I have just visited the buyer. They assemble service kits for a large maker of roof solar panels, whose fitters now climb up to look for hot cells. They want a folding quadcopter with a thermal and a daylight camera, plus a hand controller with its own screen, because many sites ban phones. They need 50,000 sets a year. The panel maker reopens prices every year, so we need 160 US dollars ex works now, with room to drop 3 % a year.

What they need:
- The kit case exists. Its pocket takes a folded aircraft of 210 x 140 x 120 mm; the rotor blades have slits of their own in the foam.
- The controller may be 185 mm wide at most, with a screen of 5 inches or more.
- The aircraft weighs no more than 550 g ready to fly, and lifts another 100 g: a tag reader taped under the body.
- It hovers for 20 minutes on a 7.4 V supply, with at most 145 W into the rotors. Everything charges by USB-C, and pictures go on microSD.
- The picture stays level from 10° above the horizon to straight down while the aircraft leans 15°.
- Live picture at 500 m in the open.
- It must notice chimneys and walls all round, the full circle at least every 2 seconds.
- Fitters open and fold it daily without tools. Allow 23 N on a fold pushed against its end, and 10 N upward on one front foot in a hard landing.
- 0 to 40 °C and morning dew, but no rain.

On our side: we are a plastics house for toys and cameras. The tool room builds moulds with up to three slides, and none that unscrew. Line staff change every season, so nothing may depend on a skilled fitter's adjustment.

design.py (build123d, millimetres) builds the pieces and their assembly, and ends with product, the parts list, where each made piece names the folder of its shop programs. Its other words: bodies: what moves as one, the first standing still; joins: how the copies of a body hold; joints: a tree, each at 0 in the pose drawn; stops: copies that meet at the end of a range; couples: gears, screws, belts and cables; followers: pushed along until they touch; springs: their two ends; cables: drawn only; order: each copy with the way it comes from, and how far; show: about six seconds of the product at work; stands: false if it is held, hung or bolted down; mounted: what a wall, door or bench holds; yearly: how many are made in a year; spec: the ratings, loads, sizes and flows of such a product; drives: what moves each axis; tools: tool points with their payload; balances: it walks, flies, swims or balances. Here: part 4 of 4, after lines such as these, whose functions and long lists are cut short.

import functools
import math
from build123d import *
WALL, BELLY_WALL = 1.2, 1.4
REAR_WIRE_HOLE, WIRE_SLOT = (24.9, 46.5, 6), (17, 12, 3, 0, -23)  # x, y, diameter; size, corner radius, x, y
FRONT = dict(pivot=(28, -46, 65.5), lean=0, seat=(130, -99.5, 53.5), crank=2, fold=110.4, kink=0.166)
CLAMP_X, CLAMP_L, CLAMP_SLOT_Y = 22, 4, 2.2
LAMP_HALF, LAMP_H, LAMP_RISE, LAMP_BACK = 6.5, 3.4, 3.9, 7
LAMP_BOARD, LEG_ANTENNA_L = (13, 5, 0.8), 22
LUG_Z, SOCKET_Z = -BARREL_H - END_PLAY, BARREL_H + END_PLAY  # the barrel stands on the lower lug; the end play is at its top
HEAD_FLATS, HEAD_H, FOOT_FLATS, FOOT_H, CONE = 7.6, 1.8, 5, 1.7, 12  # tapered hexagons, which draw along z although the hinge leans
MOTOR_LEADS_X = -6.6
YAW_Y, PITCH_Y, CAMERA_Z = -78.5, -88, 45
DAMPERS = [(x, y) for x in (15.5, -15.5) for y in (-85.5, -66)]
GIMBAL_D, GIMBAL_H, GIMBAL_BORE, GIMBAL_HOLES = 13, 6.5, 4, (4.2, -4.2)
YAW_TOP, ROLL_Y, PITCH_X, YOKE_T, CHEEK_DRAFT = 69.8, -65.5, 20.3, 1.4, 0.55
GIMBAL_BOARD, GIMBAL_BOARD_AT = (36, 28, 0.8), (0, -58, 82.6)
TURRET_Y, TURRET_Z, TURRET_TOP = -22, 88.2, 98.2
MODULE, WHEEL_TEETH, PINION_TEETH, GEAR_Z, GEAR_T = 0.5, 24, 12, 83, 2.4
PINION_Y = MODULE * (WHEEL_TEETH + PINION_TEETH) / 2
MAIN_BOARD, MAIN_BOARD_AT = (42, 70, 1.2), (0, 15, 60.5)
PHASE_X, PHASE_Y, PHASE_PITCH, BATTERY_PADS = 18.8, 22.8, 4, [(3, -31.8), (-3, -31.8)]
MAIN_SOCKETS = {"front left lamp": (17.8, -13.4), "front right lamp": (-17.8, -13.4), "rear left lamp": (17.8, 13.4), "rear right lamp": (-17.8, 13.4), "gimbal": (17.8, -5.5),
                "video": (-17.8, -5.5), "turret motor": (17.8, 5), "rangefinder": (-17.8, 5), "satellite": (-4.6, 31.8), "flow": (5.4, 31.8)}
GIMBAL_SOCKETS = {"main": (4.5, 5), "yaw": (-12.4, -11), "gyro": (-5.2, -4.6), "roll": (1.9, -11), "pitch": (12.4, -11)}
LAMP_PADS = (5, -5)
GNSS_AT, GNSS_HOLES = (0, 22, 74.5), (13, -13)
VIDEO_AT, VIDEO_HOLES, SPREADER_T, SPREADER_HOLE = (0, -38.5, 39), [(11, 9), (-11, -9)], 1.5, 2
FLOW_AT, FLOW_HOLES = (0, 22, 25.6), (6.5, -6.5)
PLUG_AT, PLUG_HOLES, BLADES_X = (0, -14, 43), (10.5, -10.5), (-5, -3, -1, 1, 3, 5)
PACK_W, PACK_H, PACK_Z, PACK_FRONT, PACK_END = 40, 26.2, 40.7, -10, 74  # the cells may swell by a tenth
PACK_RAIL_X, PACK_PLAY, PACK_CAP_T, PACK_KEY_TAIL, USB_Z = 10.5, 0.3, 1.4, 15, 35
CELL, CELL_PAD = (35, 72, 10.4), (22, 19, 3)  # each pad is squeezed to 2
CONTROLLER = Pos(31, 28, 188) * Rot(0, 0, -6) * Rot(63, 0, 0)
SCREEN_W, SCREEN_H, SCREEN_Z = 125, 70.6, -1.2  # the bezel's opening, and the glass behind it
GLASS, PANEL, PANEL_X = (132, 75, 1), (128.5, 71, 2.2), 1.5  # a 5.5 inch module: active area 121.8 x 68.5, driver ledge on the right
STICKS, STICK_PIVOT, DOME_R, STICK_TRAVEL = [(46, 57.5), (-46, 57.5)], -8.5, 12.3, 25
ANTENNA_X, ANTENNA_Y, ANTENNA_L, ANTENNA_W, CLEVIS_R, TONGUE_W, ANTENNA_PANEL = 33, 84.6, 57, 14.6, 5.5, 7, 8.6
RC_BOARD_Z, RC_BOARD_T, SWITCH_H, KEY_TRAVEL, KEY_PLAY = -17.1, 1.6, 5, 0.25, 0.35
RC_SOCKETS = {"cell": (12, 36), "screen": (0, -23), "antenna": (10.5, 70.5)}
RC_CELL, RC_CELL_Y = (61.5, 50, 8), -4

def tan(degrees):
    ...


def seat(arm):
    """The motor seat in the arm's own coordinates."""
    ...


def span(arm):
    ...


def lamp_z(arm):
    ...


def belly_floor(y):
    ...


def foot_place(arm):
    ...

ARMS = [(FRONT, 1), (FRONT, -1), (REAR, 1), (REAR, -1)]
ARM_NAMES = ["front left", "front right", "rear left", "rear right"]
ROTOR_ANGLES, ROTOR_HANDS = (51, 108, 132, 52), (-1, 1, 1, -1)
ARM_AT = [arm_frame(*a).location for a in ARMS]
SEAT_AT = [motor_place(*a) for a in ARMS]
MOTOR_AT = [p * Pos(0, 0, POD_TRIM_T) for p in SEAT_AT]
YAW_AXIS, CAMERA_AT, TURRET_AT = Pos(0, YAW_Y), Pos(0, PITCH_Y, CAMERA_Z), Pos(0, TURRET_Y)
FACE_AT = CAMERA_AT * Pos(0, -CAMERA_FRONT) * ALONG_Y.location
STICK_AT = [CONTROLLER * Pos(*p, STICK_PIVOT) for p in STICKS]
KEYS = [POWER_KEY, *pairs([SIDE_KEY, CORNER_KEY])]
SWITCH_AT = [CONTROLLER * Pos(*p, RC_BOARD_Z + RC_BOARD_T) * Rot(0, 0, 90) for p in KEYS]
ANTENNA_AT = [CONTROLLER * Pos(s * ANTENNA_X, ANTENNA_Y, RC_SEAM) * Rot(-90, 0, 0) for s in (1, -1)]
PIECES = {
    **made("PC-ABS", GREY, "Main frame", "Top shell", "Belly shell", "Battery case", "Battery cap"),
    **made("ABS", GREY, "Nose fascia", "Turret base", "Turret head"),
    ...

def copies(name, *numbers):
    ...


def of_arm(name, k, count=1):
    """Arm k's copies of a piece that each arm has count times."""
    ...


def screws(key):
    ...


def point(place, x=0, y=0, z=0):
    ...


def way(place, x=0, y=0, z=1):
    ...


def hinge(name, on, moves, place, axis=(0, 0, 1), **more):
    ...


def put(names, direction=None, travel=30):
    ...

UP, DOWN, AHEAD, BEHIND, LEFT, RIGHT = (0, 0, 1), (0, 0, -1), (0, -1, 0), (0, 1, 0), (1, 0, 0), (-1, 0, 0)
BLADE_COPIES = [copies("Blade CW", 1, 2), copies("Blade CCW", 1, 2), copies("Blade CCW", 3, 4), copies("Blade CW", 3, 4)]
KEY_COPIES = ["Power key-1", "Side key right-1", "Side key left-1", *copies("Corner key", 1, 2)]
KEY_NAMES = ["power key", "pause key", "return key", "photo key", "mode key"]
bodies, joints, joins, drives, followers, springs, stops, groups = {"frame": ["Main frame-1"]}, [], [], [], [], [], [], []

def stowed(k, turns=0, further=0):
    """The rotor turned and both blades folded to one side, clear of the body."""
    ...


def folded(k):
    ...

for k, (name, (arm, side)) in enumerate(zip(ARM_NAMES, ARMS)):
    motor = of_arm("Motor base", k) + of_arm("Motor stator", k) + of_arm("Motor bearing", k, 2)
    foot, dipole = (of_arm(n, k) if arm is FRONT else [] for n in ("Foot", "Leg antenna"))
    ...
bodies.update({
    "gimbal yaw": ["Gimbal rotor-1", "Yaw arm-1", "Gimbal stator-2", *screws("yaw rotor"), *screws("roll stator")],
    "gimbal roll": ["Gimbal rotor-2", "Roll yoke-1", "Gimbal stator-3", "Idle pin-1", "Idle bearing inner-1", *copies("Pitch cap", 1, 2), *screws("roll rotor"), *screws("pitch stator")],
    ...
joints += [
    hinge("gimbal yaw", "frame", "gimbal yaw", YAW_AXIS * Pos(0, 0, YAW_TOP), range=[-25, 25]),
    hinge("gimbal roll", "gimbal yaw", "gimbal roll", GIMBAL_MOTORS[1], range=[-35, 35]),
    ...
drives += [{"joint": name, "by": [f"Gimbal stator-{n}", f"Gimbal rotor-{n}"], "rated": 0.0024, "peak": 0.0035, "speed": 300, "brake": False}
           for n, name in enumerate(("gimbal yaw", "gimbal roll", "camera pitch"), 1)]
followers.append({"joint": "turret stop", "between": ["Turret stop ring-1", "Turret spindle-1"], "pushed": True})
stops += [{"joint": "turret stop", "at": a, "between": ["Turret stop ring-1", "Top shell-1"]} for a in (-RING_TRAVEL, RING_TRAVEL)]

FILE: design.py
drives.append({"joint": "turret", "by": ["Turret motor-1", "Turret motor shaft-1"], "rated": 0.004, "peak": 0.008, "speed": 450, "brake": False})
for n, name in enumerate(("right", "left"), 1):
    bodies.update({f"{name} stick ring": [f"Stick ring-{n}"], f"{name} stick": [f"Stick lever-{n}", f"Stick dome-{n}", f"Stick tip-{n}"],
                   f"{name} antenna": [f"Antenna-{n}", f"Antenna cap-{n}", f"Antenna strip-{n}"]})
    joints += [hinge(f"{name} stick fore", "frame", f"{name} stick ring", STICK_AT[n - 1], LEFT, range=[-STICK_TRAVEL, STICK_TRAVEL], holds_by=[f"Stick ring-{n}", f"Stick case-{n}"]),
               hinge(f"{name} stick side", f"{name} stick ring", f"{name} stick", STICK_AT[n - 1], BEHIND, range=[-STICK_TRAVEL, STICK_TRAVEL], holds_by=[f"Stick lever-{n}", f"Stick ring-{n}"]),
               hinge(f"{name} antenna", "frame", f"{name} antenna", ANTENNA_AT[n - 1], LEFT, range=[-90, 90], holds_by=[f"Antenna pin-{n}", f"Antenna-{n}"])]
    joins += [[f"Stick case-{n}", "Controller board-1", "solder"], [f"Antenna cap-{n}", f"Antenna-{n}", "glue"], [f"Antenna pin-{n}", f"Antenna knuckle-{n}", "press"], [f"Antenna strip-{n}", f"Antenna-{n}", "glue"]]
    along = way(ANTENNA_AT[n - 1])
    groups.append({"group": f"{name} antenna", "steps": [put(f"Antenna-{n}"), put(f"Antenna strip-{n}", along, 50), put(f"Antenna cap-{n}", along),
                                                       put(f"Antenna knuckle-{n}", way(ANTENNA_AT[n - 1], z=-1)), put(f"Antenna pin-{n}", way(ANTENNA_AT[n - 1], 1, 0, 0))]})
for n, (name, key) in enumerate(zip(KEY_NAMES, KEY_COPIES), 1):
    bodies[name] = [key, f"Switch button-{n}"]  # the key only rests on the button
    joints.append({"name": name, "type": "slide", "on": "frame", "moves": name, "at": point(SWITCH_AT[n - 1], z=SWITCH_H), "axis": way(CONTROLLER, z=-1), "range": [0, KEY_TRAVEL],
                   "holds_by": [f"Switch button-{n}", f"Key switch-{n}"]})
    joins.append([f"Key switch-{n}", "Controller board-1", "solder"])

joins += [
    ["Corner cap left-1", "Top shell-1", "glue"], ["Corner cap right-1", "Top shell-1", "glue"], ["Hinge plate-1", "Main frame-1", "glue"], ["Hinge plate-2", "Main frame-1", "glue"],
    ["Foot-3", "Belly shell-1", "glue"], ["Foot-4", "Belly shell-1", "glue"],
    *([f"Damper-{n}", other, "snap"] for n in range(1, len(DAMPERS) + 1) for other in ("Main frame-1", "Gimbal carrier-1")),
    ["Pitch cap-1", "Roll yoke-1", "glue"], ["Pitch cap-2", "Roll yoke-1", "glue"], ["Idle pin-1", "Roll yoke-1", "glue"], ["Idle bearing outer-1", "Camera housing-1", "glue"], ["Idle bearing inner-1", "Idle pin-1", "glue"],
    ["Camera face-1", "Camera housing-1", "glue"], ["Camera board-1", "Camera housing-1", "glue"], ["Camera window-1", "Camera face-1", "glue"], ["Thermal window-1", "Camera face-1", "glue"],
    ["Gap filler-1", "Camera housing-1", "glue"], ["Gap filler-2", "Camera housing-1", "glue"],
    ["Turret head-1", "Turret spindle-1", "glue"], ["Turret pinion-1", "Turret motor shaft-1", "press"], ["Turret window-1", "Turret head-1", "glue"], ["Rangefinder-1", "Turret window-1", "glue"],
    # pads, cells, feet and the screen are held by adhesive tape
    ["Thermal pad-1", "Heat spreader-1", "glue"], ["Battery cell-1", "Battery cell-2", "glue"], ["Cell pad-1", "Battery cell-1", "glue"], ["Cell pad-2", "Battery cell-1", "glue"],
    ["Protection board-1", "Cell pad-1", "glue"], ["Battery cap-1", "Cell pad-2", "glue"],
    ["Battery cap-1", "Battery case-1", "weld"],  # ultrasonically; the energy director is not drawn
    ["Battery cap-1", "Belly shell-1", "snap"], ["Battery key-1", "Battery cap-1", "glue"],
    ["Screen-1", "Controller front-1", "glue"], ["Light guide-1", "Controller front-1", "glue"], ["Controller cell-1", "Controller back-1", "glue"], ["Wheel encoder-1", "Controller board-1", "solder"], ["Tilt wheel-1", "Wheel shaft-1", "press"],
]


def fit_arm(k):
    return [put(f"@{ARM_NAMES[k]} arm", way(ARM_AT[k])), put(of_arm("Hinge screw", k), way(ARM_AT[k], z=-1), 15)]


FACE, REVERSE = way(CONTROLLER), way(CONTROLLER, z=-1)
order = [
    *groups,
    {"group": "camera", "steps": [
        put("Camera housing-1"), put(["Gimbal stator-3", "Gimbal rotor-3"], LEFT), {"put": screws("pitch rotor"), "path": [[-5, 0, 0], [0, -25, 0]]}, put(["Idle bearing inner-1", "Idle bearing outer-1"], RIGHT),
        {"put": copies("Gap filler", 1, 2), "in_place": "poured"},
        put(["Camera board-1", "Camera module-1", "Thermal core-1"], AHEAD), put("Camera face-1", AHEAD), put(["Camera window-1", "Thermal window-1"], AHEAD)]},
    {"group": "gimbal", "steps": [
        put("Yaw arm-1"), put(["Gimbal stator-1", "Gimbal rotor-1"], UP), put(screws("yaw rotor"), DOWN), put(["Gimbal stator-2", "Gimbal rotor-2"], AHEAD), put(screws("roll stator"), BEHIND),
        put("Roll yoke-1", AHEAD), put(screws("roll rotor"), AHEAD), put("@camera", AHEAD, 40), put(screws("pitch stator"), LEFT), put("Idle pin-1", RIGHT), put("Pitch cap-1", LEFT), put("Pitch cap-2", RIGHT)]},
    {"group": "turret drive", "steps": [put("Turret plate-1"), put(["Turret motor-1", "Turret motor shaft-1"], DOWN), put(screws("turret motor"), UP), put("Turret pinion-1", UP)]},
    {"group": "top", "steps": [
        put("Top shell-1"), put("Turret stop ring-1", UP), put("Turret base-1", UP), put("Turret spindle-1", DOWN), put("@turret drive", DOWN), put(copies("Turret screw", 1, 2), DOWN), put("Turret head-1", UP),
        put("Rangefinder-1", AHEAD), put("Turret window-1", AHEAD), put("Satellite module-1", DOWN), put(screws("satellite"), DOWN)]},
    {"group": "belly", "steps": [
        put("Belly shell-1"), put("Heat spreader-1", UP, 40), put("Thermal pad-1", UP, 40), put("Video module-1", UP, 40), put(screws("video"), UP, 40),
        put("Flow camera-1", UP, 40), put(screws("flow camera"), UP, 40), put(copies("Foot", 3, 4), DOWN), *fit_arm(2), *fit_arm(3)]},
    # cells, board, cap and key are wired in the open; then the case slides over them and is welded
    {"group": "battery", "steps": [
        put("Battery cell-2"), put("Battery cell-1", UP), put("Cell pad-1", AHEAD), put("Cell pad-2", BEHIND), put("Protection board-1", AHEAD), put("Battery cap-1", BEHIND),
        put(["Battery key-1", "Battery key dome-1"], BEHIND), put("Battery case-1", AHEAD, 95), put(screws("protection board"), AHEAD)]},
    {"group": "controller board", "steps": [
        put("Controller board-1"), *(put([f"Key switch-{n}", f"Switch button-{n}"], FACE) for n in range(1, len(KEYS) + 1)), *(put([f"Stick {p}-{n}" for p in ("case", "ring", "lever")], FACE) for n in (1, 2)),
        put(copies("Stick dome", 1, 2), FACE), put(["Wheel encoder-1", "Wheel shaft-1"], REVERSE), put("Tilt wheel-1", REVERSE)]},
    {"group": "controller back", "steps": [put("Controller back-1"), put("Controller cell-1", FACE)]},
    {"group": "controller", "steps": [
        put("Controller front-1"), put("Screen-1", REVERSE), put(KEY_COPIES, REVERSE), put("Light guide-1", REVERSE), put("@controller board", REVERSE, 45), put(screws("controller board"), REVERSE), put("@right antenna", REVERSE), put("@left antenna", REVERSE),
        put("@controller back", REVERSE), put(screws("controller low") + screws("controller top"), REVERSE), put(copies("Stick tip", 1, 2), FACE)]},
    put("Main frame-1"), put("Main board-1", UP), put(screws("main board"), UP), put("Battery plug-1", DOWN), put(screws("plug"), DOWN),
    put(copies("Damper", 1, 2, 3, 4), UP), put("Gimbal carrier-1", UP), put("@gimbal", DOWN, 40), put(screws("yaw stator"), UP), put("Gimbal board-1", UP), put(screws("gimbal board"), UP),
    # the belly's leads come up through the floor, and all is soldered and plugged from above while the frame is open
    put("Nose fascia-1", AHEAD), *fit_arm(0), *fit_arm(1), put("@belly", DOWN, 45), put(screws("belly"), DOWN),
    # the top shell's three leads are long enough to be plugged with it held above the frame
    put("@top", UP, 30), put(screws("top shell"), DOWN, 60), put(["Corner cap left-1", "Corner cap right-1"], UP), put("Hinge plate-1", UP), put("Hinge plate-2", UP), put("@battery", BEHIND, 90),
    put(copies("Propeller hub", 1, 2, 3, 4), UP), put([b for pair in BLADE_COPIES for b in pair], UP), put(copies("Hub cap", 1, 2, 3, 4), UP), put(copies("Blade screw", *range(1, 9)), UP),
    put("@controller", UP, 40),
]


def cable(d, finish, corners):
    """A cable that runs straight between (body, point) corners, and rounds each with a radius of three diameters or more."""
    at = [Vector(p) for _, p in corners]
    legs = [(b - a).normalized() for a, b in zip(at, at[1:])]
    through = [(corners[0][0], at[0], legs[0])]
    for (body, _), p, u, v in zip(corners[1:], at[1:], legs, legs[1:]):
        half = u.get_angle(v) / 2
        run = max(3 * d * tan(half), 0.5)
        middle = [(body, p + (v - u).normalized() * run * tan(half / 2), (u + v).normalized())] if half > 18 else []
        through += [stop for stop in ((body, p - u * run, u), *middle, (body, p + v * run, v)) if (stop[1] - through[-1][1]).length > 0.2]
    through.append((corners[-1][0], at[-1], legs[-1]))
    return {"d": d, "finish": finish, "through": [[body, [round(v, 2) for v in p], [round(v, 3) for v in w]] for body, p, w in through]}


def on(body, *points, place=Pos()):
    return [(body, point(place, *p)) for p in points]


def to_board(x, y, rise=8.5):
    """The last corners of a lead that comes down on the main board."""
    x, y, z = x + MAIN_BOARD_AT[0], y + MAIN_BOARD_AT[1], MAIN_BOARD_AT[2] + MAIN_BOARD[2]
    return on("frame", (x, y, z + rise), (x, y, z))


def to_video(x):
    """Down through the floor's slot to the video module's coaxial sockets."""
    return on("frame", *((x, VIDEO_AT[1] + 11, z) for z in (65, VIDEO_AT[2] + SPREADER_T + 5.4)))


def arm_lead(k, n):
    """Lead n of arm k (three phases, the lamp's pair, the antenna), from the pod along the beam and through the hollow pivot."""
    name, (arm, side) = ARM_NAMES[k], ARMS[k]
    body, end, crank = f"{name} arm", span(arm), arm["crank"]
    y, z = ((2.6, 0), (2.6, -1.3), (-2.6, 0), (-2.6, -1.2), (-2.6, -2.3))[n]
    u, v, low = ((0.15, 0.6, -5), (-1.1, 0.6, -6.3), (0.15, -0.6, -5), (-1.1, -0.45, -6.3), (-1, -1.25, -6.3))[n]
    v += math.copysign(0.2, arm["fold"])
    local = lambda *points: on(body, *((a, side * b, c) for a, b, c in points), place=ARM_AT[k])
    if n < 3:
        a, b = ((-0.65, 0.55), (0.65, 0.55), (0, -0.6))[n]
        start = on(body, *((MOTOR_LEADS_X + a, side * b, h) for h in (2.5, z - seat(arm).position.Z + 0.3)), place=SEAT_AT[k])
    elif n == 3:
        start = local((end + LAMP_BACK - LAMP_BOARD[2], -LAMP_PADS[0], lamp_z(arm)), (end - 8, -3.6, z))
    else:
        tip = foot_place(arm).position
        start = local((tip.X, 0, tip.Z + WALL + LEG_ANTENNA_L), (end + 3, 0, -3), (end - 8, -2.6, z))
    clamp = [(x, math.copysign(CLAMP_SLOT_Y, y), z) for x in (CLAMP_X + CLAMP_L + 0.8, CLAMP_X - 0.8)]
    corners = start + local((end - 14, y, z), (29, y, z), *clamp, (u + 4.3, crank + v, low), (u, crank + v, low))
    # over the pivot's head they turn inboard in two layers
    dx, dy, _ = way(ARM_AT[k], u, side * v, 0)
    inboard = -side * dx
    over_head = point(ARM_AT[k], u, side * (crank + v), SOCKET_Z + HEAD_H + 3.2 - inboard)
    lane = lambda *points: on("frame", *((side * a, b, c) for a, b, c in points))
    corners += on("frame", over_head)
    if arm is FRONT:
        corners += lane((22.5, *over_head[1:]), (10.5 + dy, dy - 45, 73.2 - inboard))
        if n == 4:
            return corners + lane((9, -7, 70), (8, -7, 65)) + to_video(side * 6)
        corners += lane((10.5 + dy, -21, 71 - inboard))
    else:
        x, y, _ = REAR_WIRE_HOLE
        corners += lane((33, *over_head[1:]), *((x + 0.5 - inboard, y + dy, h) for h in (over_head[2], 67.5 - inboard)))
    if n == 3:
        return corners + to_board(*MAIN_SOCKETS[f"{name} lamp"], 7)
    # red and yellow change places for a clockwise rotor
    return corners + to_board(side * PHASE_X, math.copysign(PHASE_Y, arm["pivot"][1]) + side * ROTOR_HANDS[k] * (n - 1) * PHASE_PITCH, 5)


def from_camera(z, x, rise):
    """From the sensor board through the idle pin, under the cap's tail, along the yoke and through the roll motor."""
    web, cheek = ROLL_Y - GIMBAL_H - PITCH_Y - WALL - 0.7, -PITCH_X - YOKE_T - 0.75
    return on("camera", (-2, -1.15, z), (-12, -1.15, z), place=CAMERA_AT) + on("gimbal roll", (cheek, -1.15, z), (cheek, web, z), (x, web, rise), place=CAMERA_AT)


def yaw_bore(x, y, level):
    """Forward under the yaw arm, and up through its motor."""
    return on("gimbal yaw", (x, YAW_Y + y, level)) + on("frame", (x, YAW_Y + y, 73.5))


def behind_tongue(x, z, level, back=3):
    return on("gimbal yaw", (x, ROLL_Y + back, CAMERA_Z + z), (x / 2, ROLL_Y + back, level))


def to_gimbal_board(name):
    (x, y), (bx, by, bz) = GIMBAL_SOCKETS[name], GIMBAL_BOARD_AT
    front, top = by - GIMBAL_BOARD[1] / 2, bz + GIMBAL_BOARD[2]
    aside = [(math.copysign(5.5, x), YAW_Y + 1, 82.2)] if abs(x) > 6 else []
    return on("frame", *aside, (bx + x, front - 3.4, top - 0.2 + 0.9 * (not aside)), (bx + x, front + 0.6, top + 0.9), (bx + x, by + y + 1, top))


# Supply: two cells in series give 7.4 V through the pack's 25 A fuse, its output switch (set by its key) and the blade plug to the main board (two 16 AWG leads); 22 A at full thrust.
#   7.4 V: four sensorless motor bridges, 20 A peak each, which the flight processor holds to 145 W and 19.6 A in all; a motor takes 2.4 A in hover, 4.8 A at full thrust and 7 A for a moment (three thin-wall 22 AWG leads an arm, soldered and fixed with silicone);
#   through a 1.1 A resettable fuse the gimbal board, 0.8 A (six-core lead), whose three drivers feed the gimbal motors (a bundle of seven fine wires each, with the Hall sensors').
#   5 V, 2 A, from a step-down converter: video module, satellite module and turret motor driver; behind a 0.35 A resettable fuse the rangefinder and four lamps (a twin lead an arm).
#   3.3 V, from a converter of its own: flight processor, motor processors, inertial unit, barometer, flow camera, the turret's index sensor.
#   The camera unit has two bundles: micro-coaxial lines to the video module, which also feeds it, and its inertial sensor's six wires to the gimbal board.
#   Stop: the controller's held stop command, a stall (each bridge reports its speed) or the watchdog cuts the gate supply of all four bridges. No brakes, no fan.
#   Controller: its 3.7 V cell (two leads, and a third for its thermistor) feeds board and screen and charges at 5 V, 1 A by USB-C; a coaxial lead goes to each antenna.
# Leads go through the pivots, the spindle and the gimbal's bores by their bare ends, and are soldered or pressed into their plugs afterwards.
PHASES = ("red rubber", "black rubber", "yellow rubber")
cables = [cable(1.2 if n < 3 else 0.8, PHASES[n] if n < 3 else ("white rubber", "grey rubber")[n - 3], arm_lead(k, n)) for k in range(4) for n in range(5 if k < 2 else 4)]
cables += [cable(2.1, finish, on("frame", (x * 0.6, PLUG_AT[1] - 3, PLUG_AT[2]), (x * 0.6, -29.6, PLUG_AT[2]), (x, y + MAIN_BOARD_AT[1], MAIN_BOARD_AT[2]))) for (x, y), finish in zip(BATTERY_PADS, PHASES)]
cables += [cable(0.3, "steel", on("frame", *((side * x, PACK_FRONT + y, PACK_Z + s * CELL[2] / 2) for x, y in ((13.5, 10), (17.1, 8.2), (17.1, 4), (16, 2.5))))) for s in (1, -1) for side in (1, -1)]  # the cells' tabs
cables += [cable(0.2, "#b8741a plastic", on("frame", *((x, y, PACK_Z) for x, y in ((PACK_KEY_TAIL, PACK_END + PACK_CAP_T), (PACK_KEY_TAIL, 73.4), (17.9, 71.9), (17.9, -3), (16, -6)))))]
cables += [
    # gimbal: video, inertial sensor, pitch, roll and yaw motors
    cable(1.2, "black rubber", from_camera(-0.3, 1.25, 0) + behind_tongue(1.25, 0, 60) + yaw_bore(0.6, -1.15, 60)
          + on("frame", (-3, -76, 81.65), (-3, -53, 81.65), (-3, -53, 63), (-14, -45, 62), (-13, -36, 64)) + to_video(0)),
    cable(0.8, "black rubber", from_camera(0.75, 0.3, 1.1) + behind_tongue(0.3, 1.1, 61.2, 2.6) + yaw_bore(0.5, 0.1, 61.2) + to_gimbal_board("gyro")),
    cable(1, "black rubber", on("gimbal roll", (PITCH_X - 0.9, GIMBAL_D / 2 - 0.2, -1.25), (PITCH_X - 0.9, 14, -1.25), (-0.75, 14, -1.25), place=CAMERA_AT)
          + behind_tongue(-0.75, -1.25, 60) + yaw_bore(-0.65, -1.2, 60) + to_gimbal_board("pitch")),
    cable(1, "black rubber", on("gimbal yaw", (-1.8, ROLL_Y - 1, CAMERA_Z + GIMBAL_D / 2 - 0.3), (-1.8, ROLL_Y - 1, 61.2)) + yaw_bore(-0.6, 0.1, 61.2) + to_gimbal_board("roll")),
    cable(1, "black rubber", on("frame", (GIMBAL_HOLES[1], YAW_Y, YAW_TOP), (GIMBAL_HOLES[1], YAW_Y, 75)) + to_gimbal_board("yaw")),
    cable(1.4, "black rubber", on("frame", *((GIMBAL_SOCKETS["main"][0], GIMBAL_BOARD_AT[1] + GIMBAL_SOCKETS["main"][1], z) for z in (GIMBAL_BOARD_AT[2], 73.5)), (6, -28, 74.4), (14, -4, 74)) + to_board(*MAIN_SOCKETS["gimbal"], 9)),
    # belly: video module and flow camera
    cable(1.4, "black rubber", on("frame", (4, VIDEO_AT[1] + 2, VIDEO_AT[2] + SPREADER_T + 6), (4, VIDEO_AT[1] + 2, 51), (-3.4, -27.4, 52.5), (-3.4, -27.4, 74), (-14, -4, 74)) + to_board(*MAIN_SOCKETS["video"], 9)),
    cable(1, "black rubber", on("frame", (3, FLOW_AT[1] - 5.5, FLOW_AT[2] + 0.4), (5, 8, 24.5), (6.5, -21.6, 26.5), (6.5, -21.6, 67.5), (6, 30, 68.5)) + to_board(*MAIN_SOCKETS["flow"], 7.5)),
    # top shell: turret motor, rangefinder and satellite module, each with a loop; the rangefinder's lies free for 120 mm and takes the turret's twist
    cable(1.2, "black rubber", on("frame", (4, TURRET_Y + PINION_Y, 72), (9, TURRET_Y + PINION_Y + 3, 72), (8, 44, 70.6), (15.6, 44, 70.6)) + to_board(*MAIN_SOCKETS["turret motor"])),
    cable(1, "black rubber", on("turret", (0, TURRET_Y - 2.1, 107), (0, TURRET_Y, 104.6)) + on("frame", (0, TURRET_Y, 76), (-7, -17, 72.4), (-8.5, 44, 70.6), (-15.6, 44, 70.6)) + to_board(*MAIN_SOCKETS["rangefinder"])),
    cable(1.4, "black rubber", on("frame", (4.4, 29, GNSS_AT[2] - 1.1), (4.4, 60, 71.6), (-4.6, 60, 71.2)) + to_board(*MAIN_SOCKETS["satellite"], 9)),
    # controller: screen ribbon, cell, antennas
    cable(0.3, "#b8741a plastic", on("frame", (0, -12, SCREEN_Z - GLASS[2] - PANEL[2]), (0, -34, -8), (0, -33, -14.4), (*RC_SOCKETS["screen"], RC_BOARD_Z + RC_BOARD_T), place=CONTROLLER)),
    *(cable(d, finish, on("frame", (26 + dy, RC_CELL_Y + RC_CELL[1] / 2, -26), (26 + dy, RC_SOCKETS["cell"][1] + dy, -21), (RC_SOCKETS["cell"][0] + 4, RC_SOCKETS["cell"][1] + dy, -20), (RC_SOCKETS["cell"][0], RC_SOCKETS["cell"][1] + dy, RC_BOARD_Z), place=CONTROLLER))
      for d, dy, finish in ((1.2, 2, "red rubber"), (1.2, 0, "black rubber"), (0.8, -2, "white rubber"))),
    *(cable(0.8, "grey rubber", on(f"{name} antenna", (0, 0.25, 20), (0, 1.4, 16.5), (0, 1.6, 12), (2.9, 0.1, 6.5), place=ANTENNA_AT[n])
            + on("frame", (2.9, 0, 3.5), (2.9, 2.55, 1.05), (2.9, 2.55, -1.1), (2.9, 0, -3.7), (2.9, 0, -11), place=ANTENNA_AT[n])
            + on("frame", (s * (ANTENNA_X - 6), 66, -22), (s * 17, 66, -20.5), (s * RC_SOCKETS["antenna"][0], RC_SOCKETS["antenna"][1], RC_BOARD_Z), place=CONTROLLER))
      for n, (name, s) in enumerate((("right", 1), ("left", -1)))),
]


def rotors(turns):
    return {f"{name} rotor": hand * 360 * turns for name, hand in zip(ARM_NAMES, ROTOR_HANDS)}


product = {
    "name": "Folding thermal camera quadcopter with screen controller",
    "yearly": 50000,
    "pieces": PIECES,
    "bodies": bodies,
    "joins": joins,
    "joints": joints,
    "couples": [{"follows": "turret pinion", "drive": "turret", "ratio": -WHEEL_TEETH / PINION_TEETH, "between": ["Turret pinion-1", "Turret spindle-1"]}],
    "stops": stops,
    "followers": followers,
    "springs": springs,
    "drives": drives,
    "tools": [{"on": "Camera face-1", "at": point(FACE_AT), "payload_kg": 0}, {"on": "Belly shell-1", "at": [0, 4, belly_floor(4)], "payload_kg": 0.1}],
    "balances": True,
    "stands": False,
    "mounted": ["Controller back-1"],
    "cables": cables,
    "order": order,
    "show": [
        {"move": {**rotors(2), "left stick fore": -20, "turret": 170}, "seconds": 1.2},
        {"move": {**rotors(5), "camera pitch": 85, "turret": -170, "right stick side": 20}, "seconds": 1.3, "steady": True},
        {"move": {**rotors(8), "camera pitch": 25, "gimbal yaw": 22, "gimbal roll": 25, "turret": 90, "right stick side": -20}, "seconds": 1.2, "steady": True},
        {"move": {**rotors(11), "camera pitch": 0, "gimbal yaw": -22, "gimbal roll": -25, "turret": 0, "right stick side": 0, "left stick fore": 0}, "seconds": 1.2, "steady": True},
        # landed, it is folded by hand: blades, rear arms, front arms
        {"move": {**stowed(0, 11), **stowed(1, 11), **stowed(2, 11), **stowed(3, 11), "gimbal yaw": 0, "gimbal roll": 0}, "seconds": 0.5},
        {"move": {**folded(2), **folded(3)}, "seconds": 0.6},
        {"move": {**folded(0), **folded(1), **stowed(2, 11, -55), **stowed(3, 11, -55)}, "seconds": 0.7},
    ],
    "spec": {"grams": 700, "volts": 7.4, "watts": 145, "run_hours": 0.33, "loads": [
        # a hand against the fold stops, a hard landing on a front foot, full thrust
        {"joint": "front right fold", "newtons": 23}, {"joint": "rear left fold", "newtons": 23},
        {"on": "Front arm cover-1", "newtons": 10, "way": list(UP), "at": point(ARM_AT[0] * foot_place(FRONT))},
        {"on": "Motor base-3", "newtons": 2.2, "way": list(UP), "at": point(MOTOR_AT[2])}]},
}
